**Kick-off: remote-controlled fire water monitor for coal stores**

A firm that rents fire protection to coal stores and coal ports wants its own flameproof water monitor: a remote-controlled water cannon on a motorised shut-off valve. Units move from site to site, are bolted up by whoever is on shift, and get knocked and hosed down. A damaged unit must be repairable from a small stock of spares. Fire detection and the control box are the customer's.

**Water.** 32 L/s at 0.8 MPa, parts rated for 1.6 MPa. Straight jet with a throw of at least 50 m, changed remotely to a fog cone of at least 100°. The unit must empty itself after use, because some sites freeze.

**Aiming.** At least 150° to each side, and from 30° down to 75° up. Any aim to any other within 25 s. It must hold its aim with the power off, and a person must then be able to re-aim it.

**Site.** It mates with a DN100 PN16 riser flange: 220 mm outside, eight 18 mm holes on a 180 mm circle. Everything must turn inside a 600 mm radius and stay within 900 mm above that flange. Two people lift the monitor onto its valve, so it may weigh 60 kg at most without the valve.

**Electrics.** 24 V DC, 200 W. Flameproof to IIB T6, dust group IIIC, IP65. The test house puts 15 bar into each of our enclosures.

**Business.** 300 a year. Factory cost no more than €4,500 with the valve. We are a machining and welding shop without a foundry. Tooling may cost €40,000 in all, and two fitters do the assembly.

# The design

**What the jet and the line do to the machine**

At 0.8 MPa water leaves at √(2 × 800,000 / 1000) = 40 m/s, so 32 kg/s pushes back with 1.28 kN. This is the main load on the structure. The second is line pressure: 1.6 MPa on a 76.5 mm seal bore parts a swivel with 7.4 kN. The third is 15 bar inside each electrical enclosure.

**Keeping the jet from turning the monitor**

1. **The jet's line crosses both axes.** The plain layout of an elbow, a tilt swivel and a second elbow puts the jet 95 + 113 + 20 + 95 = 323 mm beside the pan axis. That gives 413 N m, far too much for a small 24 V drive. A waterway split into two arms is balanced but needs a second tilt swivel. I add a 180° return bend, so the water comes back through the tilt swivel and the jet's line passes through the pan axis. The bend carries the 413 N m instead, at about 20 MPa as straight pipe and 32 MPa with a bend's stress factor of 1.6.

2. **DN65 waterway from stock butt-weld fittings, 304, 76.1 × 5.6 mm.** The water runs at 9.7 m/s, a velocity head of 47 kPa. DN50, with about 53 mm of bore, would run at 14.5 m/s and more than double every loss. A cast waterway would need a large pattern and cores. The cost aim and the tooling limit settle it for stock elbows.

3. **Double-flanged butterfly valve, bought with a flameproof quarter-turn actuator.** A wafer valve is clamped by the monitor's own bolts. This one stays on the riser when a unit is swapped.

**Two swivels from one casting**

4. **Two rows of 8 mm balls, 57 mm apart, hold each swivel together.** They run in grooves in sleeve and housing, 73 balls a swivel, fed through plugged holes. With the jet 45° down the pan's nearer row takes 1.28 × (0.35 + 251/57) = 6.1 kN sideways. Its fullest ball gets about 5 × 6.1/31 = 1 kN and presses the grooves with over 2 GPa. They are plain 304, which dents well below that, so the races need hardened inserts, which aren't in the model yet.

5. **Pan and tilt share one investment-cast 304 housing.** It joins the drum, the worm tube and the drive's mount. Welding these from pieces would pull the bores and races. One casting used 600 times a year also spreads its tooling.

6. **A single-start worm and a 52-tooth bronze wheel turn each swivel.** The lead angle is 5.1°, below the friction angle of about 7.5° that goes with 40% efficiency, so at rest the pair should hold without a brake or holding current. With a plug out, a 6 mm hexagon key turns the worm, 6.9° a turn. Because a hand can overrun the limit switches, each range ends at a solid lug on a steel pin.

**Three drives behind flame paths**

7. **One drive box, used three times.** Box, covers and lids are A356 castings; stainless would weigh about three times as much. Inside, only the gearmotor and the cable's route differ, so one spare box casting serves every axis. A 30:34 spur pair steps from motor to output shaft.

8. **Long joints that no seal interrupts.** Covers have spigots and lids have flat faces, each with at least 12.5 mm of joint beside its O-ring. The end cover's screw holes cut this to 10.2 mm and its nearest jacking hole to 8.6 mm, which the test house must accept. No screw passes through a flameproof wall. The shaft leaves through a 25.5 mm bronze bush that carries no load, since ball bearings on either side keep the shaft off it.

| Axis | Needs | Has |
|---|---|---|
| Pan | about 25 N m for seals, balls and inertia (estimate) | 60 W, 15:1: 51 N m, 20°/s |
| Tilt | at most 39 N m for 13 kg with its water (estimate), even if all at the tip, plus about 25 for friction | 60 W, 43:1: 130 N m, 7°/s |
| Pattern | about 300 N (estimate) | 60 W, 43:1, Tr12 × 3 screw: limited to 800 N, 3 mm/s |

At the tilt's 160 N m peak the wheel pushes its worm with 160/0.052 = 3.1 kN. Two opposed angular contact bearings take that thrust.

For the pattern 25 W would do, but that would be a third gearmotor to stock, so it takes the tilt's. This one could push with 4.8 kN, so its driver's current limit must hold it to 800 N. That driver sits in the control box, so the customer has to set the limit.

**From jet to fog with one sliding sleeve**

9. **A fixed core and a sliding sleeve.** Water leaves a 44 mm throat round a 48 mm core. Forward, the sleeve gathers it into a jet; 30 mm back, it frees a 120° cone. Swapping nozzles could not be done remotely. The gap at the core is 7.1 mm, or about 1,150 mm². At 37 m/s, with 0.1 MPa allowed for losses, 32 L/s needs a flow coefficient of 0.75. A shim under the core corrects it. Six vanes ahead of the throat straighten the flow for throw.

10. **The pattern drive lies beside the barrel.** A push rod reaches a post on the sleeve. The rod's eye floats on the post, so a slightly leaning welded bracket does not jam it.

**Cables that follow the turning**

11. **A hanging loop, not a slip ring.** The brief asks for 150° each way, not endless turning. One supply cable forms a 600 mm loop between two clips and enters a junction box on the turning part. Separate cables go from there to the drives and limit switches. The loop brushes nearby cables and the neck as it rolls, and bared cores could ignite coal dust. So every cable to the junction box wears a woven polyamide sleeve, which the model shows as a finish, without its thickness.

**Making**

- Investment cast, then turned and bored: swivel housings.
- Sand cast, then machined: the 304 base and the A356 boxes, covers and lids.
- Turned: sleeves, worms, nozzle pieces, rod, screw and guide.
- Extruded: the vaned core support, since its section is constant.
- Laser cut: junction hanger, then bent, and drive bracket, then bored.
- Bought: rough castings and the extruded profile, as we have no foundry; valve, actuator, fittings, worm wheels, gearmotors, encoders, bearings, glands, switches, cable sleeves.

**Assembly**

1. Weld the waterway in jigs that hold the swivels by their bores. Pressure-test and paint.
2. Press the worms' front bearings into the housings, as the wheels will bar their way. Fit wheels and seals to the sleeves, slide them into the housings, feed the balls and plug the holes.
3. Screw in the worms; fit rear bearings, shims, stop pins and switches.
4. Fit the gear covers, the lead screw with its rod and guide, and the gears, then the drive boxes.
5. Fit post, nozzle and sleeve.
6. Sleeve the cables, then mount and wire the junction box. Clip the supply cable with the pan at 0°.
7. On site, bolt valve to riser and monitor to valve, then screw in the drain valve.

For service, four screws and one cable release a drive box with its motor; the gear cover stays on the shaft.

**Check against the brief**

| Target | Verdict |
|---|---|
| 32 L/s at 0.8 MPa | To be tested; fog may pass up to 40 L/s (estimate) |
| 1.6 MPa | To be tested, at 2.4 MPa; the unhardened races are the doubtful place and must get their inserts first |
| Throw 50 m | To be tested |
| Fog 100° | 120° by geometry; spray to be tested |
| Range | Met: 175° each way, 45° down, 90° up to the solid stops; the limit switches trip about 3° earlier |
| Any aim in 25 s | Met at rated speed: pan 17.5 s, tilt 19 s. The valve itself takes 30 s to open |
| Holds aim without power | To be tested under a shaking jet |
| Re-aiming by hand | To be tested, as the key also turns the gearhead and the motor, which its driver shorts at rest. The customer's control box must be able to open that circuit. The pattern has no hand drive |
| Empties itself | Missed: up to 0.95 L stays between drain and valve disc (121 mm of 100 mm bore). The valve must get a second automatic drain just above its disc; its maker has to work out the seal through the rubber lining |
| Repair from few spares | Partly met: drive cases, worms and wheels are common, and tilt and pattern share a gearmotor, but the pan has its own, and the waterway is three weldments, parted at the swivels. One of each weldment is stocked, finished |
| Riser flange | Met: 220 mm outside, eight 18 mm holes on a 180 mm circle |
| 600 mm radius, 900 mm height | Met: 502 mm and about 770 mm |
| 60 kg | Estimated at 52 kg from the drawn volumes (drives 13, swivel housings 11, base and sleeves 12, the rest 16); to be weighed |
| 24 V, 200 W | Missed by 4 W if all four drives run at rated load (8.5 A). With the valve at rest it is 187 W; starting peaks are higher. The control box is the customer's, who must agree to cap the total there at 200/24 = 8.3 A; the slower starts must still keep to the 25 s |
| Flameproof, dust, IP65, 15 bar | To be tested by the test house. The limit switches are specified for gas only and must be bought with a IIIC certificate too |
| 300 a year, two fitters | To be tested on the first batch |
| €4,500 and €40,000 tooling | Not costed; parts, hours and patterns must be priced before release. Stock fittings, the shared housing and the shared drive box serve them |

The supply loop still rubs in its sleeve, so its wear needs an endurance test; the test must also show that the stiffer loop still rolls freely.

Neither the valve's own drain nor the current cap is in the model that follows. The drain, the race inserts, the costing and the loop's test hold up its release. The cap can come later, but before delivery.

design.py (build123d, millimetres) builds the pieces and their assembly, and ends with product, the parts list, where each made piece names the folder of its shop programs. Its other words: bodies: what moves as one, the first standing still; joins: how the copies of a body hold; joints: a tree, each at 0 in the pose drawn; stops: copies that meet at the end of a range; couples: gears, screws, belts and cables; cables: drawn only; order: each copy with the way it comes from, and how far; show: about six seconds of the product at work; stands: false if it is held, hung or bolted down; mounted: what a wall, door or bench holds; carries: the load of its use; yearly: how many are made in a year; spec: the ratings, loads, sizes and flows of such a product; drives: what moves each axis; tools: tool points with their payload. Part 1 of 4:

FILE: design.py
"""Flameproof electric fire water monitor, 32 L/s at 0.8 MPa, on its motorised DN100 butterfly valve."""

from functools import cache
from math import acos, atan2, cos, degrees, hypot, pi, radians, sin, sqrt, tan

from build123d import *


# Outlines of turned pieces are lists of (diameter, z). A tapped hole is (thread, depth).

# ---------------------------------------------------------------- standard parts
PITCH = {3: 0.5, 4: 0.7, 5: 0.8, 6: 1, 8: 1.25, 10: 1.5, 12: 1.75, 16: 2}
CLEARANCE = {3: 3.4, 4: 4.5, 5: 5.5, 6: 6.6, 8: 9, 10: 10.5, 16: 18}
CAP_HEAD = {3: (5.5, 2.5), 4: (7, 3), 5: (8.5, 4), 6: (10, 5), 8: (13, 6)}  # ISO 4762: head, key
HEXAGON = {5: (8, 3.5), 8: (13, 5.3), 10: (16, 8.4), 12: (18, 6), 16: (24, 10)}  # ISO 4017, 4032 and 4035: flats, height
DRILL_POINT = 140
GLAND_THREAD, MAIN_GLAND_THREAD, SMALL_GLAND_THREAD, GLAND_PITCH = 16, 20, 12, 1.5  # EN 60423 entries
BEARING_BORE, BEARING_D, BEARING_W, FRONT_BEARING_D, FRONT_BEARING_W = 12, 32, 10, 28, 8  # 7201 and 7001
GEAR_BEARING_BORE, GEAR_BEARING_D, GEAR_BEARING_W, SCREW_BEARING_D, SCREW_BEARING_W = 10, 26, 8, 28, 8  # 6000 and 6001
DRAFT = 1.5
EDGE_BREAK = 0.3  # on cut edges that a hand meets
FLANGE_SCREW, CASE_SCREW, MOTOR_SCREW, GUIDE_SCREW, POST_SCREW = 16, 5, 4, 4, 8  # metric coarse threads
WHEEL_SET_SCREW, SPUR_SET_SCREW, STEM_THREAD, CORE_THREAD = 5, 4, 10, 8
FLAME_PATH, FLAME_GAP = 12.5, 0.06  # IEC 60079-1, group IIB: the least unbroken joint, with every seal beyond it, and a spigot's play
CLIP_THREAD, CLIP_W, CLIP_T, CLIP_REACH, SUPPLY_CABLE_D = (CASE_SCREW, 8), 12, 2, 14, 12  # P-clips at both ends of the supply cable's loop

# ---------------------------------------------------------------- riser, valve and base
FLANGE_D, BOLT_CIRCLE, FLANGE_BOLTS, RAISED_FACE_D, RAISED_FACE, INLET_BORE = 220, 180, 8, 158, 2, 100  # EN 1092-1 DN100 PN16
BOLT_START = 180 / FLANGE_BOLTS
RISER_D, RISER_WALL, RISER_H = 114.3, 4, 150
FLANGE_T, WASHER_T, GASKET_SHEET, GASKET_T = 18, 3, 2.5, 2  # the gasket as sold, and as the raised faces squeeze it
VALVE_Z = RISER_H + FLANGE_T + RAISED_FACE + GASKET_T
VALVE_LENGTH, VALVE_WAIST_D, VALVE_NECK_W, VALVE_NECK_H, VALVE_FOOT, VALVE_FOOT_H = 127, 138, 38, 43, 96, 58  # EN 558 series 13
VALVE_YAW = -9
VALVE_PLATE, VALVE_PLATE_X = (32, 28), 118
STEM_Z, STEM_D, STEM_SQUARE = VALVE_Z + VALVE_LENGTH / 2, 20, 14
PAD_X, PAD_D, PAD_T, PAD_CIRCLE, PAD_THREAD = 168, 92, 17, 70, (8, 14)  # ISO 5211 F07
YOKE_L, YOKE_W, YOKE_H, YOKE_WALL, YOKE_R, YOKE_HOLE = 50, 80, 64, 4, 6, 34
COUPLING_D, COUPLING_L = 32, 34
ACTUATOR_L, ACTUATOR_NEAR, ACTUATOR_FAR, ACTUATOR_LOW, ACTUATOR_HIGH = 128, -48, 62, -52, 62
ACTUATOR_FRONT, ACTUATOR_GLAND, ACTUATOR_R, ACTUATOR_RIM_T, ACTUATOR_BEVEL = -72, (52, -20), 9, 14, 16
ACTUATOR_RIM = [(2, -52), (130, -52), (130, 60), (108, 74), (2, 74)]  # the gear cover at its joint
ACTUATOR_CROWN = [(22, -46), (126, -46), (126, 57), (106, 69), (22, 69)]  # and at its face
ACTUATOR_SCREWS, ACTUATOR_PLATE, ACTUATOR_PLATE_PLACE = [(24, -41), (24, 64), (112, -41), (112, 58)], (51, 87), (65, 8)
HUMP_AT, HUMP_L, HUMP_H, HUMP_W = (70, 60), 64, 52, 26
RIB_AT, RIB_COUNT, RIB_PITCH, RIB_T, RIB_H = (70, -12, 58), 6, 12, 5, 24
DIAL_AT, DIAL_LID, DIAL_LID_H, DIAL_D, DIAL_H = (10, 5), (94, 104), 26, 48, 7
OUTPUT_D, OUTPUT_L, OUTPUT_NECK_D = 30, 40, 24
BASE_Z, BASE_FLANGE_T, BASE_HUB_D, BASE_HUB_H, NECK_D = VALVE_Z + VALVE_LENGTH + GASKET_T, 23, 140, 22, 100
DRAIN_Z, DRAIN_L, DRAIN_FLATS = 56, 40, 14
DRAIN_THREAD, DRAIN_PITCH, DRAIN_THREAD_L, DRAIN_PORT_L = 13.16, 1.337, 10, 16  # ISO 7-1 R1/4
BASE_CLIP_ANGLE, BASE_CLIP_LEAN, MOUNT_CLIP_LEAN = 45, -45, 15  # the clips lean, so that the supply cable's loop rolls in wide bends with little twist
BASE_THROAT, NECK_BORE = 80, 89  # the wall is thick round the drain's thread and thin at the weld

# ---------------------------------------------------------------- waterway
FITTING_D, FITTING_WALL, ELBOW_R = 76.1, 5.6, 95  # EN 10253-4 DN65 long-radius butt-weld fittings, and their pipe
PIPE_D, BORE = 76, 65  # the turned and cast ends that are welded to them
PAN_Z, TILT_POSE = 418, 5
PAN_RANGE, TILT_RANGE = (-175, 175), (-45, 90)

# ---------------------------------------------------------------- swivel: z from the housing's wide end, the worm along x
DRUM_D, DRUM_H, CROWN_D, SHOULDER_H, HOUSING_H = 138, 60, 112, 82, 100
HOUSING_STUB, TILT_STUB, PAN_STUB = 13, 20, 35  # weld ends of housing and sleeves, 5.5 thick: the weld's pull dies out in them, short of seals and races
WORM_Z, WORM_CENTRES, TUBE_D, TUBE_END, TUBE_EDGE_R, TUBE_BLEND = 39, 63, 44, -50, 2, 4
MOUNT_X, MOUNT_T, MOUNT_CLIP_X = 93, 9, 28
BALL_D, RACE_R, RACE_OFFSET = 8, 4.15, 0.09  # pointed-arch races: each flank's centre is offset both ways, so the balls bear at 45 degrees
WIDE_RACE, NARROW_RACE = (112, 14, 42), (84, 71, 31)  # pitch diameter, height, balls
SWIVEL_PLAY = 1  # each of sleeve and housing stands off the pitch diameter by this, so the races' lips carry nothing
SLEEVE_HUB, SLEEVE_END, COLLAR_H, SEAT_D, WHEEL_ROOM_END = 3, 91, 21, 85, 62
SEAL_BORE, SEAL_PLAY, SEAL_STEP_Z = 76.5, 0.4, 78  # the water seal's bore is stepped down, so the ring passes clear of race and filling hole
SEAL_CORD, SEAL_GROOVE_W, SEAL_ROOM, DUST_SEAL_Z, WATER_SEAL_Z = 3, 4, 2.6, 3, 85  # the room is from groove's root to bore
# Two ports with one-way valves: the drain between dust seal and wide race, and the weep behind the water seal
WEEP_ANGLE, WEEP_D, WEEP_L, WEEP_THREAD, WEEP_SEAT_D, WEEP_SEATS = 20, 2.5, 14, (5, 5), 12, [(68, 8), (55.5, SEAL_STEP_Z)]  # a seat's radius and height
WEEP_FLATS, WEEP_SHANK_L, WEEP_VALVE_L, WEEP_ELBOW_H, WEEP_ELBOW_REACH = 8, 4, 12, 7, 6
MODULE, WHEEL_TEETH, WHEEL_D, WHEEL_W, WHEEL_HUB_D, WHEEL_L = 2, 52, 110, 18, 98, 30
PRESSURE_ANGLE, WHEEL_BACKLASH, TIP_CLEARANCE = 20, 0.15, 0.4
WHEEL_Z = WORM_Z - WHEEL_W / 2
WHEEL_KEY, WHEEL_KEY_Z, WHEEL_KEYSEAT, WHEEL_KEYWAY = (6, 22), 44, 3.5, 2.8  # DIN 6885 A 6 x 6 x 22
# At each end of a range a screw's head on the wheel trips the limit switch; 3 degrees on, the solid lug under the wheel meets the tooth of the housing's pin
END_ANGLES, SENSOR_ANGLE, TARGET_Z, STOP_Z = (30, 175), 120, 55, 29
TARGET_L, GRUB_L = 8, 6  # ISO 4017 M5 x 8 and ISO 4026 M5 x 6
LUG_D, LUG_FLOOR_D, LUG_FILLET, LUG_BEVEL = 110, 93, 6.5, 2.5  # the bevel passes under the worm
PIN_D, PIN_PRESS, PIN_SEAT_R, PIN_HEAD_D, PIN_HEAD_T, PIN_FLAT, PIN_THREAD = 18, 0.03, 68, 22, 3, 9.5, (6, 6)  # the head's flat sets the tooth upright, the thread pulls the pin
TOOTH_R, TOOTH_TIP, TOOTH_FLANK, TOOTH_FILLET, TOOTH_PLAY = 51, 1.8, 20, 2.5, 0.5  # lug and tooth bear 310 N m, a hand's force on the worm's key
PLUG_ANGLE, PLUG_THREAD, PLUG_PITCH, PLUG_L, PLUG_SEAT_D = 60, 10, 1, 8, 15  # DIN 908 M10 x 1
SENSOR_THREAD, SENSOR_PITCH, SENSOR_L, SENSOR_GAP = 12, 1, 45, 1  # the gap to the target's head is set by the thread
SENSOR_SEAT_R, SENSOR_SEAT_D = 66, 24
NIPPLE_THREAD, NIPPLE_THREAD_L, RACE_NIPPLE_ANGLE, TUBE_NIPPLE_X = 6, 7, 95, 20
CROWN_NIPPLE_SEAT, CROWN_NIPPLE_OFFSET = 55, 20  # the narrow race's nipple, beside its filling hole
WORM_ROOM_D, WORM_FOOT, WORM_CAP_THREAD, WORM_CAP_PITCH, WORM_RELIEF_D, WORM_RELIEF = 29, -41, 18, 1.5, 22, 1.5
SHIM_BORE, SHIM_T = 22, 0.5  # DIN 988, picked on assembly to take up the worm's end play
WORM_LEAD = round(pi * MODULE, 3)
WORM_D, WORM_ROOT_D, WORM_NECK_D, WORM_L, WORM_GAP = 26.4, 17.6, 16, 44, 1.4  # DIN 3976 2 x 22.4; the gap is the groove's width at its root
HAND_KEY, HAND_KEY_DEPTH, HAND_KEY_DRILLED = 6, 8, 11  # with the plug out, a hexagon key in the worm's end aims by hand

# ---------------------------------------------------------------- drive: z into the box along the output shaft, y toward the fins
BOX_W, BOX_LOW, BOX_HIGH, BOX_END = 90, -26, 84, 160
LOW_BEVEL, HIGH_BEVEL, BOX_EDGE_R = (18, 9), 21, 5
COVER_T, EAR_T, CORNER_R = 8, 6, 6
FIN_START, FIN_POCKETS, FIN_PITCH, FIN_GAP, FIN_RIB, FIN_FLOOR, FIN_BARREL_D = 49, 4, 19.5, 15.5, 4, 27, 76
TERMINAL_W, TERMINAL_Z, TERMINAL_L, TERMINAL_FACE, TERMINAL_R = 76, 93.5, 99, -37, 6
POCKET_W, POCKET_L, POCKET_R, POCKET_FLOOR = 42, 65, 14, -7
POCKET_LIP, POCKET_LIP_T = 0.8, 4  # the mouth is milled narrower than the cored pocket, so the flame path is whole wherever the lid sits on its screws
LID_T, LID_BEVEL, LID_SCREWS, LID_SEAT = 13, 5, (62, 85), 10  # all lids are sized as cast for an overpressure test at 15 bar
PLATE_W, PLATE_L, PLATE_T, RIVET_D, RIVET_L, RIVET_EDGE = 38, 70, 0.5, 2, 4, 3.5
SIDE_ENTRY, ENTRY_BOSS_D, ENTRY_FACE = (-24, 77), 24, -46
BACK_ENTRY_Z, BACK_ENTRY_FACE, BACK_ENTRY_D = 141, 83, 28
SIDE_ENTRY_L, BACK_ENTRY_L = 28, 19
SPUR_MODULE, PINION_TEETH, GEAR_TEETH, SPUR_BACKLASH = 1, 30, 34, 0.08
SPUR_Z, SPUR_W, SPUR_L, SPUR_HUB_D, SPUR_BORE, SPUR_SCREW_Z = 29, 10, 17, 22, 10, 13.5
SPUR_KEY, SPUR_KEYSEAT, SPUR_KEYWAY = (3, 14), 1.8, 1.4  # DIN 6885 A 3 x 3 x 14
MOTOR_Y = SPUR_MODULE * (PINION_TEETH + GEAR_TEETH) / 2
GEAR_ROOM_D, GEAR_ROOM_Y, GEAR_ROOM_END, MOTOR_Z = 76, 19, 43, 50
HUB_ROOM_D, HUB_ROOM_END = 25, 47  # for the gear's hub
MOTOR_PILOT_D, MOTOR_CIRCLE, MOTOR_SEAT_D, BAY_D, BAY_FLOOR = 35, 44, 56, 64, 51.5
GEARHEAD_D, GEARHEAD_L, MOTOR_D, MOTOR_L, ENCODER_D, ENCODER_L, ENCODER_SCREWS = 52, 42, 60, 52, 34, 11, 42
MOUTH_D, MOUTH_L = 68, 9
WIRE_ROOM, WIRE_WAY = (40, (-19, 74), (128, 150)), (18, (-26, 10), (118, 135))  # width, and from where to where in y and z
PILOT_L, PILOT_PLAY, SPIGOT_L = 10, 0.03, 20
# The bush is the shaft's flame path and nothing else: a ball bearing at each end holds the journal 0.11 off its bore, once that has closed in the cover
BUSH_D, BUSH_PRESS, BUSH_BORE, BUSH_LEAD, BUSH_FLANGE_D, BUSH_FLANGE_T, BUSH_L = 18, 0.04, 12.2, 0.2, 22, 2, 25.5
LIP_SEAL_D, LIP_SEAL_W, LIP_SEAL_SEAT = 20, 4, 4.5  # ISO 6194 12 x 20 x 4
COVER_CORD, COVER_GROOVE_W, COVER_GROOVE_DEPTH, COVER_GROOVE_Z = 2, 2.5, 1.55, 3
LID_GROOVE_W = 2.7
LID_GROOVE_OFFSET = FLAME_PATH + LID_GROOVE_W / 2
END_COVER_T, END_RIB_H, END_RIB_W, END_RING_D, END_RECESS_D, END_SCREWS, END_SEAT_D = 6, 7, 5, 44, 57, (62, 64), 11
JACKING_HOLES = [(-14, -14), (12, 73)]  # two of its own screws, run in here, push the end cover out
COVER_SCREWS, COVER_THREAD = [(-30, 22), (30, 22)], (CASE_SCREW, 10)  # nozzle's bracket to cover, in blind holes
FOOT_SCREWS, FOOT_THREAD = [(-36, -12), (36, -12)], (CASE_SCREW, 15)  # mount and cover to box
EAR_SCREWS = [(-38.5, 77.5), (38.5, 77.5)]  # box and cover to mount, or to two nuts
LID_THREAD, END_THREAD, BOARD_THREAD = (CASE_SCREW, 12), (CASE_SCREW, 10), (3, 6)
BOARD_T, BOARD_HOLE, BOARD_BOSS_D, BOARD_BOSS_H = 1.6, 3.2, 9, 5
DRIVE_BOARD, DRIVE_BOARD_SCREWS = (36, 54), (28, 46)
DRIVE_SOCKETS = {"cable": (12, -5), "motor": (-7, 12), "encoder": (3, 21)}

# ---------------------------------------------------------------- junction box: z from its back to its lid
JUNCTION_AT, JUNCTION_W, JUNCTION_H, JUNCTION_R = (74, 120, 567), 102, 88, 7
JUNCTION_ROOM, JUNCTION_ROOM_R, JUNCTION_FLOOR = 80, 14, 17
JUNCTION_MARGIN = 2  # added to the lid's flame path, for the cored mouth's scatter and the lid's play on its screws
JUNCTION_RIM_W, JUNCTION_RIM_T, JUNCTION_SCREWS, JUNCTION_LID_SCREW = 122, 12, 106, 8
JUNCTION_LID_T, JUNCTION_LID_BEVEL, JUNCTION_LID_SEAT = 18, 2, 16.5  # the screws' seats run out into the bevel
JUNCTION_SEAT, JUNCTION_ENTRY_Z, GLAND_SEATS = 48, 58, {GLAND_THREAD: 26, MAIN_GLAND_THREAD: 31, SMALL_GLAND_THREAD: 20}
EARTH_SEAT, EARTH_Z, EARTH_SEAT_D, EARTH_THREAD = 47, 9, 16, (CASE_SCREW, 10)
JUNCTION_FIXING, JUNCTION_THREAD = [(-8, -28), (20, -28), (-8, 0), (20, 0)], (6, 10)
JUNCTION_BOARD, JUNCTION_BOARD_SCREWS = (68, 68), (58, 58)
JUNCTION_SOCKETS = {"nozzle": (-24, 12), "pan": (-24, -12), "tilt": (-4, -27), "supply": (5, 5), "tilt switch": (24, 12), "pan switch": (24, -12)}
# cable entries: direction, offset along the wall, thread
JUNCTION_ENTRIES = {"nozzle": (180, -14, GLAND_THREAD), "pan": (180, 20, GLAND_THREAD), "tilt": (270, -18, GLAND_THREAD),
                    "supply": (270, 16, MAIN_GLAND_THREAD), "tilt switch": (0, 16, SMALL_GLAND_THREAD), "pan switch": (0, -16, SMALL_GLAND_THREAD)}
HANGER_T, HANGER_W, HANGER_DROP, HANGER_BEND_R, HANGER_Y = 6, 64, 100, 12, 128

# ---------------------------------------------------------------- nozzle: z along the jet from the tilt axis, x toward the push rod
ROD_X, STROKE = 95, 30
BRACKET_Z, BRACKET_T, BRACKET_R, BRACKET_TOP = 123, 12, 8, 34
NOZZLE_Z, NOZZLE_D, NOZZLE_BORE = 144, 78, 54
NOZZLE_THREAD, NOZZLE_PITCH, NOZZLE_THREAD_Z, NOZZLE_THREAD_END, NOZZLE_SEAL_D, NOZZLE_SEAL_Z = 70, 2, 151, 162, 71.3, 146
NOZZLE_STEP, SLIDE_D, SLIDE_PLAY, BODY_END = 204, 68, 0.6, 273.5  # the play keeps metal off metal
THROAT_D, THROAT_Z, LIP_R, LIP_D = 44, 230, 10, 66  # the throat opens over a round lip into the fog cone
NOZZLE_CORD, NOZZLE_GROOVE_W, NOZZLE_GROOVE_DEPTH, SLIDE_SEAL_Z, SLIDE_SEAL_ROOM = 2.5, 3.3, 2, 257, 2.2
SLIDE_RELIEF_D, SLIDE_RELIEF_END = 69.5, 251  # the sleeve's bore is stepped out past the post's thread, so the seal passes clear of that hole
BAND_W, BAND_T, BAND_PLAY, WEAR_BANDS = 4, 1.5, 0.1, (194.5, 265)  # the sleeve rides on two PTFE strips
FELT_Z, FELT_W, FELT_D = 191.5, 2.5, 83
SPANNER_Z, SPANNER_HOLE = 212, (6, 3.5)  # for a DIN 1810 B hook spanner, under the sleeve
FOG_ANGLE = 60  # half the fog cone
FOG_SLOPE = tan(radians(90 - FOG_ANGLE))
SUPPORT_D, SUPPORT_L, SUPPORT_HUB_D, SUPPORT_BORE, VANES, VANE_T = 60, 40, 19, 10.1, 6, 2.5
# The water leaves between the lip and the core's rim, a gap of 7.1, and turns in the 10 between rim and sleeve: 32 L/s in straight jet
CORE_D, CORE_Z, CORE_FOOT_D, CORE_FOOT_L, CORE_BLEND, CORE_L, CORE_STEM_D = 48, 268.5, 16, 8, 7, 12.5, 15
CORE_SHIM = (8, 14, 1)  # DIN 988, picked at the flow test to set the gap
SLEEVE_Z, BEAD_D, SKIRT_D, BAND_Z, BAND_D, FLARE_Z, TIP_Z, TIP_D, MOUTH_FLARE_D = 190, 88, 84, 237, 91, 255, 308, 101, 98
POST_Z, POST_FOOT_X, POST_FOOT_D, POST_D, POST_FLAT_W = 246, 44, 22, 18, 23
ROD_D, ROD_Z, ROD_END, ROD_EYE_T, ROD_EYE_D, ROD_FLAT_Z = 20, 179, 257, 8, 19, 235
EYE_D, EYE_PLAY, EYE_FLOAT = 13, 0.3, 2  # the eye floats on the post's spigot, so the welded bracket may lean by a degree
POST_WASHER = (8.4, 21, 4)  # DIN 7349
GUIDE_END, GUIDE_D = 202, 28
GUIDE_HUB_D, GUIDE_HUB_END = 32, 145  # round the lead screw's bearing
GUIDE_FLANGE_D, GUIDE_FLANGE_T, GUIDE_CIRCLE, GUIDE_PILOT_L, WIPER_Z = 50, 4, 40, 1.8, 195
LEAD_D, LEAD_PITCH, LEAD_END, LEAD_COLLAR_D, LEAD_COLLAR_T = 12, 3, 197, 16, 2  # Tr12 x 3
LEAD_ROOT_D, NUT_CORE_D, NUT_ROOT_D, LEAD_GAP, LEAD_FLANK = 8.5, 9, 12.5, 1, 15  # ISO 2904
NUT_D, NUT_PRESS, NUT_L, ROD_BORE, ROD_BORE_L = 16, 0.06, 20, 12.5, 50  # the nut is pressed into a reamed seat
NUT_FLANGE_D, NUT_FLANGE_T = 22, 3  # it meets a shoulder in the guide and ends the forward stroke
NUT_Z = ROD_Z - NUT_FLANGE_T
SPACER_BORE, SPACER_T = 20, 1.5  # DIN 988, picked on assembly so that the guide holds the bearing's outer ring
CIRCLIP_GROOVE_D, CIRCLIP_D, CIRCLIP_T, CIRCLIP_MOUTH = 9, 18.5, 1.1, 7.6  # DIN 6799; it holds the inner ring against the screw's collar

# ---------------------------------------------------------------- where the links stand
TILT_X, TILT_Z = -2 * ELBOW_R, PAN_Z + HOUSING_H + HOUSING_STUB + ELBOW_R
TILT_Y = TILT_STUB + ELBOW_R  # the outlet elbow comes back by as much, so the jet's line crosses both axes
RETURN_LEG = TILT_Y + HOUSING_H + HOUSING_STUB - ELBOW_R
VALVE = Rot(0, 0, VALVE_YAW)
STEM = VALVE * Pos(0, 0, STEM_Z)
ACTUATOR = STEM * Pos(PAD_X + YOKE_L, 0, 0)
PAN = Pos(0, 0, PAN_Z)
TILT = Location(Plane((TILT_X, TILT_Y, TILT_Z), x_dir=(0, 0, -1), z_dir=(0, 1, 0)))
MOUNT = Location(Plane((MOUNT_X, -WORM_CENTRES, WORM_Z), x_dir=(0, 0, -1), z_dir=(1, 0, 0)))
BARREL = Pos(TILT_X, 0, TILT_Z) * Rot(0, TILT_POSE, 0) * Location(Plane((0, 0, 0), x_dir=(0, -1, 0), z_dir=(-1, 0, 0)))
ROD = BARREL * Pos(ROD_X, 0, 0)
NOZZLE_MOUNT = Pos(ROD_X, 0, BRACKET_Z) * Rot(0, 180, 0)
JUNCTION = Location(Plane(JUNCTION_AT, x_dir=(0, 1, 0), z_dir=(1, 0, 0)))
SWIVELS = [PAN, TILT]
ROTORS = [PAN * Rot(0, 0, SENSOR_ANGLE + 180 - END_ANGLES[0]), TILT]  # the sleeves; the pan's narrow lug stands opposite the housing's pin
DRIVES = [PAN * MOUNT, TILT * MOUNT, BARREL * NOZZLE_MOUNT]
LID = Location(Plane((0, TERMINAL_FACE, TERMINAL_Z), x_dir=(1, 0, 0), z_dir=(0, -1, 0)))
DRIVE_BOARD_AT = Location(Plane((0, POCKET_FLOOR - BOARD_BOSS_H, TERMINAL_Z), x_dir=(1, 0, 0), z_dir=(0, -1, 0)))
JUNCTION_BOARD_AT = Pos(0, 0, JUNCTION_FLOOR + BOARD_BOSS_H)
SIDE_ENTRY_AT = Pos(ENTRY_FACE, *SIDE_ENTRY) * Rot(0, -90, 0)
BACK_ENTRY_AT = Pos(0, BACK_ENTRY_FACE, BACK_ENTRY_Z) * Rot(-90, 0, 0)
MOTOR = Pos(0, MOTOR_Y, MOTOR_Z)
FLIP = Rot(180, 0, 0)
ALONG_X = Rot(0, 90, 0)
UP = (Align.CENTER, Align.CENTER, Align.MIN)
DOWN = (Align.CENTER, Align.CENTER, Align.MAX)


# ================================================================ sketches and cutters that many pieces share
def polar(radius, angle):
    return radius * cos(radians(angle)), radius * sin(radians(angle))


def on_circle(diameter, count, start=0):
    return [polar(diameter / 2, start + 360 * k / count) for k in range(count)]


def corners(width, height):
    return [(i * width / 2, j * height / 2) for i, j in ((-1, -1), (1, -1), (1, 1), (-1, 1))]


def radial(angle, radius, z, offset=0):
    """A place on a wall whose z axis points outward."""
    return Rot(0, 0, angle) * Pos(radius, offset, z) * ALONG_X


def half_section(outline):
    with BuildSketch(Plane.XZ) as section:
        Polygon(*[(d / 2, z) for d, z in outline], align=None)
    return section.sketch


def groove(root_d, outer_d, z, width):
    return half_section([(root_d, z), (outer_d, z), (outer_d, z + width), (root_d, z + width)])


def face_rim(part, place):
    """The outline of a piece's outermost flat face that looks along the place's z axis."""
    plane = Plane(place)
    return part.faces().filter_by(plane).sort_by(Axis(plane.origin, plane.z_dir))[-1].outer_wire()


def core_depth(thread):
    """How deep the tap drill goes under a blind thread."""
    size, depth = thread
    return depth + 3 * PITCH[size]


@cache
def blind_hole(diameter, depth):
    with BuildPart() as hole:
        revolve(half_section([(0, 0), (diameter, 0), (diameter, -depth), (0, -depth - diameter / 2 / tan(radians(DRILL_POINT / 2)))]))
    return hole.part


@cache
def tapped_hole(thread):
    size, depth = thread
    with BuildPart() as hole:
        add(blind_hole(round(size - PITCH[size], 1), core_depth(thread)))
        Cylinder(size / 2, depth, align=DOWN)
    return hole.part


def involute_teeth(module, teeth, backlash):
    """The section of a spur gear, with a tooth on +x."""
    pitch_r = module * teeth / 2
    base_r = pitch_r * cos(radians(PRESSURE_ANGLE))
    root_r, tip_r = pitch_r - 1.25 * module, pitch_r + module

    def involute(r):
        angle = acos(min(base_r / r, 1))
        return degrees(tan(angle) - angle)

    def half_tooth(r):
        return 90 / teeth - degrees(backlash / 2 / pitch_r) + involute(pitch_r) - involute(r)

    radii = [root_r + (tip_r - root_r) * k / 5 for k in range(6)]
    with BuildSketch() as section:
        with BuildLine():
            for k in range(teeth):
                middle, following = 360 * k / teeth, 360 * (k + 1) / teeth
                rising = [polar(r, middle - half_tooth(r)) for r in radii]
                falling = [polar(r, middle + half_tooth(r)) for r in reversed(radii)]
                Spline(rising)
                RadiusArc(rising[-1], falling[0], -tip_r)
                Spline(falling)
                RadiusArc(falling[-1], polar(root_r, following - half_tooth(root_r)), -root_r)
        make_face()
    return section.sketch


def hex_socket(key, top):
    with BuildSketch(Plane.XY.offset(top)) as socket:
        RegularPolygon(key / 2, 6, major_radius=False)
    return socket.sketch


def keyed_bore(bore, key_w, depth):
    with BuildSketch() as section:
        Circle(bore / 2)
        Rectangle(bore / 2 + depth, key_w, align=(Align.MIN, Align.CENTER))
    return section.sketch


def keyseat(key, shaft_d, depth, z):
    """The floor of a key's seat on the +x side of a shaft."""
    with BuildSketch(Plane((shaft_d / 2 - depth, 0, z), x_dir=(0, 0, 1), z_dir=(1, 0, 0))) as floor:
        SlotOverall(key[1], key[0])
    return floor.sketch


# ================================================================ riser, valve and base
FLANGE_HOLES = on_circle(BOLT_CIRCLE, FLANGE_BOLTS, BOLT_START)
PAD_HOLES = on_circle(PAD_CIRCLE, 4, 45)
RISER_L = RISER_H + FLANGE_T - RISER_WALL


def make_riser_pipe():
    with BuildPart() as pipe:
        Cylinder(RISER_D / 2, RISER_L, align=UP)
        Cylinder(RISER_D / 2 - RISER_WALL, RISER_L, align=UP, mode=Mode.SUBTRACT)
    return pipe.part


def flange(bore):
    """A PN16 plate flange, its raised face up."""
    top = FLANGE_T + RAISED_FACE
    with BuildPart() as plate:
        revolve(half_section([(bore, 0), (FLANGE_D - 2, 0), (FLANGE_D, 1), (FLANGE_D, FLANGE_T - 1), (FLANGE_D - 2, FLANGE_T),
                              (RAISED_FACE_D, FLANGE_T), (RAISED_FACE_D, top), (bore, top)]))
        with Locations(*FLANGE_HOLES):
            Hole(CLEARANCE[FLANGE_SCREW] / 2)
    return plate.part


def make_riser_flange():
    return flange(RISER_D + 0.4)


def make_flange_gasket():
    with BuildPart() as gasket:
        revolve(groove(RISER_D, FLANGE_D - 2, -GASKET_SHEET / 2, GASKET_SHEET))
        with Locations(*FLANGE_HOLES):
            Hole(CLEARANCE[FLANGE_SCREW] / 2 - 0.5)
    return gasket.part


def make_valve_body():
    """Rubber-lined body about its centre, the stem along x."""
    inner = VALVE_LENGTH / 2 - FLANGE_T - RAISED_FACE
    with BuildPart() as body:
        with BuildSketch(Plane.XZ):
            Rectangle(VALVE_WAIST_D / 2, 2 * inner, align=(Align.MIN, Align.CENTER))
            with Locations((VALVE_WAIST_D / 2, inner), (VALVE_WAIST_D / 2, -inner)):
                Rectangle(7, 7, rotation=45)
        revolve()
        with Locations(Pos(0, 0, inner), FLIP * Pos(0, 0, inner)):
            add(flange(INLET_BORE))
        with BuildSketch(Plane.YZ):  # neck
            RectangleRounded(VALVE_NECK_W, VALVE_NECK_H, 7)
        extrude(amount=PAD_X - PAD_T)
        with Locations(Pos(PAD_X, 0, 0) * ALONG_X):
            Cylinder(PAD_D / 2, PAD_T, align=DOWN)
        fillet(body.edges().filter_by(GeomType.CIRCLE).filter_by(lambda e: abs(e.radius - PAD_D / 2) < 0.01), 2)
        with BuildSketch(Plane.YZ):  # boss of the stem's lower bearing
            RectangleRounded(VALVE_NECK_W, VALVE_FOOT_H, 14)
        extrude(amount=-VALVE_FOOT)
        Box(5, VALVE_WAIST_D + 6, 2 * inner)  # parting ribs
        Cylinder(INLET_BORE / 2, VALVE_LENGTH, mode=Mode.SUBTRACT)
        with Locations(Pos(-VALVE_FOOT + 14, 0, 0) * ALONG_X):
            Cylinder(STEM_D / 2, PAD_X + VALVE_FOOT, align=UP, mode=Mode.SUBTRACT)
        with Locations(*[Pos(PAD_X, y, z) * ALONG_X for y, z in PAD_HOLES]):
            Cylinder(PAD_THREAD[0] / 2, PAD_T, align=DOWN, mode=Mode.SUBTRACT)
    return body.part


COUPLING_X = PAD_X + (YOKE_L - COUPLING_L) / 2


def stem_square(x):
    """ISO 5211 square drive, its corners turned off."""
    with BuildSketch(Plane.YZ.offset(x)) as square:
        RectangleRounded(STEM_SQUARE - 0.1, STEM_SQUARE - 0.1, 1.8)
    return square.sketch


def make_valve_disc():
    with BuildPart() as disc:
        revolve(half_section([(0, -7), (40, -7), (INLET_BORE - 1, -2), (INLET_BORE - 0.2, 0), (INLET_BORE - 1, 2), (40, 7), (0, 7)]))
        with Locations(Pos(-VALVE_FOOT + 14.1, 0, 0) * ALONG_X):
            Cylinder(STEM_D / 2 - 0.04, COUPLING_X + VALVE_FOOT - 14.1, align=UP)
        extrude(stem_square(COUPLING_X), COUPLING_L / 2 - 1)
    return disc.part


def make_valve_yoke():
    """A length of rectangular tube between the valve's pad and the actuator."""
    with BuildPart() as yoke:
        with BuildSketch():
            RectangleRounded(YOKE_L, YOKE_W, YOKE_R)
            RectangleRounded(YOKE_L - 2 * YOKE_WALL, YOKE_W - 2 * YOKE_WALL, YOKE_R - YOKE_WALL, mode=Mode.SUBTRACT)
        extrude(amount=YOKE_H / 2, both=True)
        with BuildSketch(Plane.YZ):
            Circle(YOKE_HOLE / 2)
            with Locations(*PAD_HOLES):
                Circle(CLEARANCE[8] / 2)
        extrude(amount=YOKE_L, both=True, mode=Mode.SUBTRACT)
    return yoke.part


COUPLING_OUTLINE = [(COUPLING_D - 2, 0), (COUPLING_D, 1), (COUPLING_D, COUPLING_L - 1), (COUPLING_D - 2, COUPLING_L)]


def make_valve_coupling():
    with BuildPart() as coupling:
        revolve(half_section([(0, 0), *COUPLING_OUTLINE, (0, COUPLING_L)]))
        Box(STEM_SQUARE, STEM_SQUARE, COUPLING_L, align=UP, mode=Mode.SUBTRACT)
    return coupling.part


ACTUATOR_PLATE_AT = Location(Plane((ACTUATOR_PLATE_PLACE[0], ACTUATOR_FRONT, ACTUATOR_PLATE_PLACE[1]), x_dir=(1, 0, 0), z_dir=(0, -1, 0)))
ACTUATOR_ENTRY_AT = Pos(*ACTUATOR_GLAND, ACTUATOR_LOW) * FLIP


def cover_outline(points, y):
    with BuildSketch(Plane.XZ.offset(-y)) as outline:
        Polygon(*points, align=None)
        fillet(outline.vertices(), ACTUATOR_R)
    return outline.sketch


def make_actuator_case():
    """Quarter-turn actuator about the middle of its pad, the output along -x."""
    with BuildPart() as case:
        with BuildSketch(Plane.YZ):
            with Locations((ACTUATOR_NEAR, ACTUATOR_LOW)):
                RectangleRounded(ACTUATOR_FAR - ACTUATOR_NEAR, ACTUATOR_HIGH - ACTUATOR_LOW, 8, align=Align.MIN)
        extrude(amount=ACTUATOR_L)
        with BuildSketch():  # bevel behind the pad
            Polygon((0, ACTUATOR_FAR - ACTUATOR_BEVEL), (ACTUATOR_BEVEL, ACTUATOR_FAR), (0, ACTUATOR_FAR), align=None)
        extrude(amount=ACTUATOR_HIGH, both=True, mode=Mode.SUBTRACT)
        rim = cover_outline(ACTUATOR_RIM, ACTUATOR_NEAR - 6)
        extrude(rim, ACTUATOR_RIM_T, dir=(0, 1, 0))
        loft([rim, cover_outline(ACTUATOR_CROWN, ACTUATOR_FRONT)])
        with BuildSketch(Plane.XZ.offset(-ACTUATOR_FRONT)):  # recessed cover screws
            with Locations(*ACTUATOR_SCREWS):
                Circle(7)
                Circle(4, mode=Mode.SUBTRACT)
        extrude(amount=-10, mode=Mode.SUBTRACT)
        with Locations(*[Pos(x, ACTUATOR_FRONT, z) * Rot(-90, 0, 0) for x, z in ACTUATOR_SCREWS]):
            Cylinder(4.5, 5, align=UP, mode=Mode.SUBTRACT)
        with BuildSketch(Plane.XZ.offset(-ACTUATOR_NEAR)):  # motor hump
            with Locations(HUMP_AT):
                RectangleRounded(HUMP_L, HUMP_H, 7)
        extrude(amount=-HUMP_W)
        with Locations(RIB_AT), GridLocations(0, RIB_PITCH, 1, RIB_COUNT, align=(Align.CENTER, Align.MIN)):  # cooling ribs
            Box(HUMP_L, RIB_T, RIB_H, align=UP)
        with BuildSketch(Plane.YZ.offset(ACTUATOR_L)):  # terminal lid and sight glass
            with Locations(DIAL_AT):
                RectangleRounded(*DIAL_LID, ACTUATOR_R)
        extrude(amount=DIAL_LID_H, taper=2 * DRAFT)
        with Locations(Pos(ACTUATOR_L + DIAL_LID_H, *DIAL_AT) * ALONG_X):
            Cone(DIAL_D / 2, DIAL_D / 2 - 4, DIAL_H, align=UP)
        with Locations(ALONG_X):
            Cylinder(OUTPUT_D / 2, OUTPUT_L, align=UP, mode=Mode.SUBTRACT)
        with Locations(*[Pos(0, y, z) * Rot(0, -90, 0) for y, z in PAD_HOLES]):
            add(tapped_hole(PAD_THREAD), mode=Mode.SUBTRACT)
        with Locations(ACTUATOR_ENTRY_AT):
            Cylinder(GLAND_THREAD / 2, 24, align=DOWN, mode=Mode.SUBTRACT)
    return case.part


def make_actuator_output():
    reach = (YOKE_L - COUPLING_L) / 2 - 0.2
    with BuildPart() as output:
        with Locations(ALONG_X):
            Cylinder(OUTPUT_D / 2 - 0.04, OUTPUT_L - 0.1, align=UP)
            Cylinder(OUTPUT_NECK_D / 2, reach, align=DOWN)
        extrude(stem_square(-reach), 1 - COUPLING_L / 2)
    return output.part


def plain_plate(size):
    with BuildPart() as plate:
        with BuildSketch():
            RectangleRounded(*size, 2)
        extrude(amount=PLATE_T)
    return plate.part


def make_actuator_plate():
    return plain_plate(ACTUATOR_PLATE)


VALVE_PLATE_AT = Pos(VALVE_PLATE_X, -VALVE_NECK_W / 2, 0) * Rot(90, 0, 0)


def make_valve_plate():
    return plain_plate(VALVE_PLATE)


BASE_H = PAN_Z - PAN_STUB - BASE_Z
BASE_RIM = [(RAISED_FACE_D, 0), (RAISED_FACE_D, RAISED_FACE), (FLANGE_D - 2, RAISED_FACE), (FLANGE_D, RAISED_FACE + 1), (FLANGE_D, BASE_FLANGE_T - 1),
            (FLANGE_D - 2, BASE_FLANGE_T), (BASE_HUB_D, BASE_FLANGE_T)]
BASE_NECK = [(NECK_D + 8, BASE_FLANGE_T + BASE_HUB_H), (NECK_D + 3, BASE_FLANGE_T + BASE_HUB_H + 10), (NECK_D, BASE_H)]
BASE_WELD_END = [(NECK_BORE, BASE_H), (NECK_BORE, BASE_H - 8), (BASE_THROAT, BASE_H - 17)]
BASE_CONE = [(BASE_THROAT, BASE_FLANGE_T + BASE_HUB_H), (INLET_BORE, 10), (INLET_BORE, 0)]
DRAIN_PORT = radial(180, NECK_D / 2 + 3, DRAIN_Z)
BASE_CLIP = radial(BASE_CLIP_ANGLE, FLANGE_D / 2, (RAISED_FACE + BASE_FLANGE_T) / 2)


def make_base():
    with BuildPart() as base:
        revolve(half_section(BASE_RIM + BASE_NECK + BASE_WELD_END + BASE_CONE))
        with Locations(*FLANGE_HOLES):
            Hole(CLEARANCE[FLANGE_SCREW] / 2)
        with Locations(DRAIN_PORT):
            Cylinder(DRAIN_THREAD / 2, DRAIN_PORT_L, align=DOWN, mode=Mode.SUBTRACT)
        with Locations(BASE_CLIP):
            add(tapped_hole(CLIP_THREAD), mode=Mode.SUBTRACT)
    return base.part


# ================================================================ swivels
WIDE_D, NARROW_D = WIDE_RACE[0], NARROW_RACE[0]
COLLAR_D, LAND_D, SEAL_LAND_D = WIDE_D - SWIVEL_PLAY, NARROW_D - SWIVEL_PLAY, SEAL_BORE - SEAL_PLAY
WIDE_BORE, NARROW_BORE, HOUSING_END = WIDE_D + SWIVEL_PLAY, NARROW_D + SWIVEL_PLAY, HOUSING_H + HOUSING_STUB
WHEEL_END, WHEEL_SEAT_D = WHEEL_Z + WHEEL_L, SEAT_D - 0.06
SLEEVE_COLLAR = [(NECK_D, 0), (COLLAR_D - 1, 0), (COLLAR_D, 0.5)]
TILT_WELD_END = [(PIPE_D - 1, -TILT_STUB), (PIPE_D, -TILT_STUB + 0.5), (PIPE_D, -SLEEVE_HUB - 1.5), (PIPE_D + 3, -SLEEVE_HUB), (NECK_D - 2, -SLEEVE_HUB),
                 (NECK_D, -SLEEVE_HUB + 1), *SLEEVE_COLLAR]
PAN_WELD_END = [(NECK_D - 1, -PAN_STUB), (NECK_D, -PAN_STUB + 0.5), *SLEEVE_COLLAR]
TILT_INLET, PAN_INLET = [(BORE, -TILT_STUB)], [(NECK_BORE, -PAN_STUB), (NECK_BORE, -13), (BORE, 8)]
SLEEVE_JOURNALS = [(COLLAR_D, COLLAR_H - 0.5), (LUG_D, COLLAR_H), (LUG_D, WHEEL_Z - LUG_BEVEL), (LUG_D - 2 * LUG_BEVEL, WHEEL_Z), (WHEEL_SEAT_D, WHEEL_Z),
                   (WHEEL_SEAT_D, WHEEL_END - 1), (LAND_D, WHEEL_END + 1), (LAND_D, SEAL_STEP_Z - 0.5), (LAND_D - 1, SEAL_STEP_Z), (SEAL_LAND_D, SEAL_STEP_Z),
                   (SEAL_LAND_D, SLEEVE_END - 1), (SEAL_LAND_D - 1, SLEEVE_END)]
SWIVEL_GROOVES = [(WIDE_BORE - 2 * SEAL_ROOM, DUST_SEAL_Z), (SEAL_BORE - 2 * SEAL_ROOM, WATER_SEAL_Z)]  # root, height
PAN_SWEEP, TILT_SWEEP = [high - low for low, high in (PAN_RANGE, TILT_RANGE)]
SWEEP_START = END_ANGLES[0] + (360 - PAN_SWEEP) / 2


def race_sections(side):
    """Both races as pointed arches, in the sleeve (-1) or in the housing (1)."""
    with BuildSketch(Plane.XZ) as races:
        for d, z, _ in (WIDE_RACE, NARROW_RACE):
            middle = d / 2 - side * RACE_OFFSET
            point = (middle + side * sqrt(RACE_R ** 2 - RACE_OFFSET ** 2), z)
            lips = [(middle, z + way * side * (RACE_R - RACE_OFFSET)) for way in (-1, 1)]
            with BuildLine():
                RadiusArc(lips[0], point, -RACE_R)
                RadiusArc(point, lips[1], -RACE_R)
                Line(*lips)
            make_face()
    return races.sketch


def tooth_half_width(radius):
    return TOOTH_TIP / 2 + (radius - TOOTH_R) * tan(radians(TOOTH_FLANK))


def stop_way(sweep):
    """What is milled out of a sleeve's ring for the tooth to sweep through that angle. The rest is the lug, and its flanks lie flat on the tooth's."""
    flanks = [[Vector(r, side * tooth_half_width(r)).rotate(Axis.Z, angle) for r in (LUG_FLOOR_D / 2 - 3, LUG_D / 2 + 3)]
              for side, angle in ((-1, SWEEP_START), (1, SWEEP_START + sweep))]
    with BuildSketch() as way:
        Polygon((0, 0), *flanks[0], *[polar(LUG_D, SWEEP_START + sweep * k / 6) for k in range(7)], *reversed(flanks[1]), align=None)
        Circle(LUG_FLOOR_D / 2, mode=Mode.SUBTRACT)
        fillet([v for v in way.vertices() if abs(hypot(v.X, v.Y) - LUG_FLOOR_D / 2) < 0.01 and abs(v.Y) > 0.01], LUG_FILLET)
    return way.sketch


def sleeve(weld_end, inlet, sweep):
    with BuildPart() as tube:
        revolve(half_section([*reversed(inlet), *weld_end, *SLEEVE_JOURNALS, (BORE, SLEEVE_END)]))
        revolve(race_sections(-1), mode=Mode.SUBTRACT)
        for root_d, z in SWIVEL_GROOVES:
            revolve(groove(root_d, WIDE_D, z, SEAL_GROOVE_W), mode=Mode.SUBTRACT)
        extrude(keyseat(WHEEL_KEY, SEAT_D, WHEEL_KEYSEAT, WHEEL_KEY_Z), 5, mode=Mode.SUBTRACT)
        extrude(Pos(0, 0, COLLAR_H) * stop_way(sweep), WHEEL_Z - COLLAR_H, dir=(0, 0, 1), mode=Mode.SUBTRACT)
    return tube.part


BASE_SLEEVE, SWIVEL_SLEEVE = (PAN_WELD_END, PAN_INLET, PAN_SWEEP), (TILT_WELD_END, TILT_INLET, TILT_SWEEP)


def make_base_sleeve():
    return sleeve(*BASE_SLEEVE)


def make_swivel_sleeve():
    return sleeve(*SWIVEL_SLEEVE)


# The stop pin lies about its seat on the drum, z outward and x toward the wide end. Its tooth runs between the sleeve's collar and the wheel.
PIN_FACE, TOOTH_END = WIDE_BORE / 2 + TOOTH_PLAY - PIN_SEAT_R, TOOTH_R - PIN_SEAT_R
PIN_NOSE_D, TOOTH_TOP = 2 * (STOP_Z - COLLAR_H - TOOTH_PLAY), STOP_Z - WHEEL_Z + TOOTH_PLAY
PIN_OUTLINE = [(PIN_NOSE_D, TOOTH_END), (PIN_NOSE_D, PIN_FACE), (PIN_D - 0.6, PIN_FACE), (PIN_D, PIN_FACE + 0.6), (PIN_D, 0), (PIN_HEAD_D, 0),
               (PIN_HEAD_D, PIN_HEAD_T - 0.5), (PIN_HEAD_D - 1, PIN_HEAD_T)]
PIN_RELIEF = (PIN_D - 0.6, -1, 1)  # for the grinding wheel: diameter, place, width
TOOTH_SIDE = [(TOOTH_TIP / 2, TOOTH_END), (tooth_half_width(PIN_SEAT_R + PIN_FACE), PIN_FACE), (PIN_D / 2, PIN_FACE)]

def make_housing_stop_pin():
    with BuildPart() as pin:
        revolve(half_section([(0, TOOTH_END), *PIN_OUTLINE, (0, PIN_HEAD_T)]))
        revolve(groove(PIN_RELIEF[0], PIN_D, *PIN_RELIEF[1:]), mode=Mode.SUBTRACT)
        with BuildSketch(Plane.YZ) as flanks:
            Polygon(*TOOTH_SIDE, (PIN_D / 2, TOOTH_END), align=None)
            fillet(flanks.vertices().sort_by_distance((*TOOTH_SIDE[1], 0))[0], TOOTH_FILLET)
            mirror(about=Plane.YZ)
        extrude(amount=PIN_D, both=True, mode=Mode.SUBTRACT)
        for x, z0, z1 in ((TOOTH_TOP, TOOTH_END, PIN_FACE), (-PIN_FLAT, 0, PIN_HEAD_T)):  # the tooth's top and the head's flat
            with Locations((x, 0, z0)):
                Box(PIN_D, PIN_HEAD_D, z1 - z0, align=(Align.MAX, Align.CENTER, Align.MIN), mode=Mode.SUBTRACT)
        with Locations((0, 0, PIN_HEAD_T)):
            add(tapped_hole(PIN_THREAD), mode=Mode.SUBTRACT)
    return pin.part


HOUSING_BORE = [(WIDE_BORE + 1.5, 0), (WIDE_BORE, 2), (WIDE_BORE, WHEEL_ROOM_END), (NARROW_BORE + 1, WHEEL_ROOM_END), (NARROW_BORE, WHEEL_ROOM_END + 0.5),
                (NARROW_BORE, SEAL_STEP_Z + 2), (SEAL_BORE + 2, SEAL_STEP_Z + 2), (SEAL_BORE, SEAL_STEP_Z + 5), (SEAL_BORE, SLEEVE_END + 1), (BORE, SLEEVE_END + 1),
                (BORE, HOUSING_END)]
BALL_HOLES = [radial(PLUG_ANGLE, d / 2 + RACE_R + PLUG_L, z) for d, z, _ in (WIDE_RACE, NARROW_RACE)]  # on the plugs' seats
NIPPLES = [radial(RACE_NIPPLE_ANGLE, DRUM_D / 2, WIDE_RACE[1]), Pos(TUBE_NIPPLE_X, -WORM_CENTRES - TUBE_D / 2, WORM_Z) * Rot(90, 0, 0),
           radial(PLUG_ANGLE, CROWN_NIPPLE_SEAT, NARROW_RACE[1], CROWN_NIPPLE_OFFSET)]
GREASE_WAY_D, GREASE_WAY_L = NIPPLE_THREAD - PITCH[NIPPLE_THREAD], 18
SENSOR_HOLE = radial(SENSOR_ANGLE, SENSOR_SEAT_R, TARGET_Z)
PIN_HOLE, PIN_SLOT = radial(SENSOR_ANGLE, PIN_SEAT_R, STOP_Z), (-PIN_FLAT - 0.1, PIN_HEAD_D / 2 + 0.5)  # the walls of the head's seat
WEEP_PORTS = [radial(WEEP_ANGLE, radius, z) for radius, z in WEEP_SEATS]
MOUNT_CLIP = MOUNT * Pos(MOUNT_CLIP_X, BOX_HIGH, -MOUNT_T / 2) * Rot(-90, 0, 0)
WORM_AXIS = Pos(0, -WORM_CENTRES, WORM_Z) * ALONG_X
FRONT_BEARING_Z, REAR_BEARING_Z = WORM_FOOT - MOUNT_X, -PILOT_L - SHIM_T - BEARING_W
FRONT_SEAT_D = FRONT_BEARING_D - 0.02  # N7
WORM_BORE = [(BEARING_D + 1, 0), (BEARING_D, -0.5), (BEARING_D, REAR_BEARING_Z - 0.5), (WORM_ROOM_D, REAR_BEARING_Z - 0.5), (WORM_ROOM_D, FRONT_BEARING_Z + FRONT_BEARING_W + 0.5),
             (FRONT_SEAT_D, FRONT_BEARING_Z + FRONT_BEARING_W + 0.5), (FRONT_SEAT_D, FRONT_BEARING_Z), (WORM_RELIEF_D, FRONT_BEARING_Z),
             (WORM_RELIEF_D, FRONT_BEARING_Z - WORM_RELIEF)]  # from the mount's face


BOX_MIDDLE = (BOX_LOW + BOX_HIGH) / 2


def cover_section():
    """The outline of the drive's mount, and of the gear cover on it."""
    with BuildSketch() as section:
        with Locations((0, BOX_MIDDLE)):
            RectangleRounded(BOX_W, BOX_HIGH - BOX_LOW, CORNER_R)
    return section.sketch


@cache
def housing_casting():
    """The housing's outside: drum, worm tube and the drive's mount."""
    with BuildPart() as tube:
        revolve(half_section([(0, TUBE_END), (TUBE_D, TUBE_END), (TUBE_D, MOUNT_X - MOUNT_T - 3), (TUBE_D + 3, MOUNT_X - MOUNT_T), (0, MOUNT_X - MOUNT_T)]))
        fillet(tube.edges().group_by(Axis.Z)[0], TUBE_EDGE_R)
    with BuildPart() as casting:
        with BuildSketch(Plane.XZ) as wall:
            Polygon((0, 0), (DRUM_D / 2, 0), (DRUM_D / 2, DRUM_H), (CROWN_D / 2, SHOULDER_H), (CROWN_D / 2, HOUSING_H), (PIPE_D / 2, HOUSING_H),
                    (PIPE_D / 2, HOUSING_END), (0, HOUSING_END), align=None)
            fillet(wall.vertices().filter_by(lambda v: abs(v.X - CROWN_D / 2) < 0.01), 6)
            fillet(wall.vertices().filter_by(lambda v: abs(v.Y - DRUM_H) < 0.01), 3)
        revolve()
        add(WORM_AXIS * tube.part)
        fillet(casting.edges(Select.NEW), TUBE_BLEND)
        extrude(MOUNT * cover_section(), -MOUNT_T)
    return casting.part


def make_swivel_housing():
    with BuildPart() as housing:
        add(housing_casting())
        revolve(half_section([(0, 0), *HOUSING_BORE, (0, HOUSING_END)]), mode=Mode.SUBTRACT)
        revolve(race_sections(1), mode=Mode.SUBTRACT)
        with Locations(WORM_AXIS * Pos(0, 0, WORM_FOOT)):
            Cylinder(WORM_CAP_THREAD / 2, WORM_FOOT - TUBE_END, align=DOWN, mode=Mode.SUBTRACT)
        with Locations(MOUNT):
            add(revolve(half_section([(0, 0), *WORM_BORE, (0, WORM_BORE[-1][1])]), mode=Mode.PRIVATE), mode=Mode.SUBTRACT)
            with Locations(*EAR_SCREWS):
                Cylinder(CASE_SCREW / 2, MOUNT_T, align=DOWN, mode=Mode.SUBTRACT)
            with Locations(*FOOT_SCREWS):
                Cylinder(CLEARANCE[CASE_SCREW] / 2, MOUNT_T, align=DOWN, mode=Mode.SUBTRACT)
        with Locations(MOUNT_CLIP):
            add(tapped_hole(CLIP_THREAD), mode=Mode.SUBTRACT)
        with Locations(*BALL_HOLES, NIPPLES[2]):
            Cylinder(PLUG_SEAT_D / 2, DRUM_D / 2, align=UP, mode=Mode.SUBTRACT)
        with Locations(*BALL_HOLES):
            Cylinder(PLUG_THREAD / 2, PLUG_L + BALL_D, align=DOWN, mode=Mode.SUBTRACT)
        with Locations(*NIPPLES):
            Cylinder(NIPPLE_THREAD / 2, NIPPLE_THREAD_L, align=DOWN, mode=Mode.SUBTRACT)
            Cylinder(GREASE_WAY_D / 2, GREASE_WAY_L, align=DOWN, mode=Mode.SUBTRACT)
        with Locations(SENSOR_HOLE):
            Cylinder(SENSOR_SEAT_D / 2, DRUM_D / 2, align=UP, mode=Mode.SUBTRACT)
            Cylinder(SENSOR_THREAD / 2, 15, align=DOWN, mode=Mode.SUBTRACT)
        with Locations(PIN_HOLE):
            Cylinder((PIN_D - PIN_PRESS) / 2, 15, align=DOWN, mode=Mode.SUBTRACT)
            with Locations((PIN_SLOT[0], 0, 0)):
                Box(PIN_SLOT[1] - PIN_SLOT[0], 2 * PIN_HEAD_D, PIN_HEAD_T, align=(Align.MIN, Align.CENTER, Align.MIN), mode=Mode.SUBTRACT)
        with Locations(*WEEP_PORTS):
            Cylinder(WEEP_SEAT_D / 2, WEEP_VALVE_L, align=UP, mode=Mode.SUBTRACT)
            add(tapped_hole(WEEP_THREAD), mode=Mode.SUBTRACT)
            Cylinder(WEEP_D / 2, WEEP_L, align=DOWN, mode=Mode.SUBTRACT)
    return housing.part


WHEEL_PITCH_R = MODULE * WHEEL_TEETH / 2
WHEEL_SCREWS = [radial(angle, WHEEL_HUB_D / 2, TARGET_Z - WHEEL_Z) for angle in END_ANGLES]


def bore_outline(bore, length, lead=0.5):
    """A through bore with a lead-in at each end."""
    return [(bore + 2 * lead, 0), (bore, lead), (bore, length - lead), (bore + 2 * lead, length)]


def wheel_gap(height):
    """The gap that the worm's thread rolls out of the wheel, at that height above the worm's axis."""
    slope, advance = tan(radians(PRESSURE_ANGLE)), WORM_LEAD / 2 / pi
    shallow, deep = WORM_CENTRES - WHEEL_D / 2, sqrt((WORM_D / 2 + TIP_CLEARANCE) ** 2 - height ** 2)

    def thread_flank(depth, side):
        """Where the flank lies along the worm, so far from its axis, and how it leans there."""
        r = hypot(depth, height)
        half = (WORM_LEAD - WORM_GAP + WHEEL_BACKLASH) / 2 - (r - WORM_ROOT_D / 2) * slope
        return side * half + advance * atan2(height, depth), -side * slope * depth / r - advance * height / r ** 2

    def tooth_flank(depth, side):
        along, lean = thread_flank(depth, side)
        radius = WORM_CENTRES - depth
        contact = (radius - WHEEL_PITCH_R) / lean
        return polar(hypot(radius, contact), degrees(atan2(contact, radius) + (along - contact) / WHEEL_PITCH_R))

    flanks = [[tooth_flank(shallow + (deep - shallow) * k / 4, side) for k in range(5)] for side in (-1, 1)]
    floor = [polar(WORM_CENTRES - deep, degrees(thread_flank(deep, side)[0] / WHEEL_PITCH_R)) for side in (-1, 1)]
    with BuildSketch(Plane.XY.offset(WHEEL_W / 2 + height)) as gap:
        with BuildLine():
            Spline(flanks[0])
            Polyline(flanks[0][-1], *floor, flanks[1][-1])
            Spline(flanks[1][::-1])
            Line(flanks[1][0], flanks[0][0])
        make_face()
    return gap.sketch


def make_worm_wheel():
    """Throated, so that its teeth wrap the worm and bear on lines. A tooth lies on +x."""
    with BuildPart() as gap:
        loft([wheel_gap((WHEEL_W + 1) * k / 6) for k in range(-3, 4)])
    with BuildPart() as wheel:
        revolve(half_section([(WHEEL_D, 0), (WHEEL_D, WHEEL_W), (WHEEL_HUB_D, WHEEL_W), (WHEEL_HUB_D, WHEEL_L), *reversed(bore_outline(SEAT_D, WHEEL_L))]))
        with Locations((0, 0, WHEEL_W / 2)):
            Torus(WORM_CENTRES, WORM_ROOT_D / 2 + TIP_CLEARANCE, mode=Mode.SUBTRACT)
        with PolarLocations(0, WHEEL_TEETH, 180 / WHEEL_TEETH):
            add(gap.part, mode=Mode.SUBTRACT)
        extrude(keyed_bore(SEAT_D - 2, WHEEL_KEY[0], WHEEL_KEYWAY + 1), WHEEL_L, mode=Mode.SUBTRACT)
        with Locations(*WHEEL_SCREWS):
            Cylinder(WHEEL_SET_SCREW / 2, 8, align=DOWN, mode=Mode.SUBTRACT)
    return wheel.part


# The worm and the lead screw end alike in the drive: a flame-path journal, a seat for the gear's bearing, and a keyed seat for the gear.
JOURNAL_D, SPUR_SEAT_D, BEARING_SEAT_D, GEAR_BEARING_SEAT_D = BEARING_BORE - 0.05, SPUR_BORE - 0.02, BEARING_BORE + 0.01, GEAR_BEARING_BORE + 0.01
GEAR_BEARING_Z = SPUR_Z - SHIM_T - GEAR_BEARING_W  # its outer ring floats, and a shim keeps the gear off it
SHAFT_END = [(JOURNAL_D, GEAR_BEARING_Z - 0.6), (JOURNAL_D - 0.5, GEAR_BEARING_Z), (GEAR_BEARING_SEAT_D, GEAR_BEARING_Z), (GEAR_BEARING_SEAT_D, SPUR_Z - 2 * SHIM_T),
             (SPUR_SEAT_D, SPUR_Z - SHIM_T), (SPUR_SEAT_D, SPUR_Z + SPUR_L - 0.5), (SPUR_SEAT_D - 1, SPUR_Z + SPUR_L)]
SPUR_KEY_Z = SPUR_Z + SPUR_L / 2
WORM_THREAD_Z = (-MOUNT_X - WORM_L / 2, -MOUNT_X + WORM_L / 2)
WORM_BEVEL = (WORM_D - WORM_NECK_D) / 2  # the thread runs out on 45 degree cones that reach under its root, so it ends blunt
HAND_SOCKET = HAND_KEY + 0.1
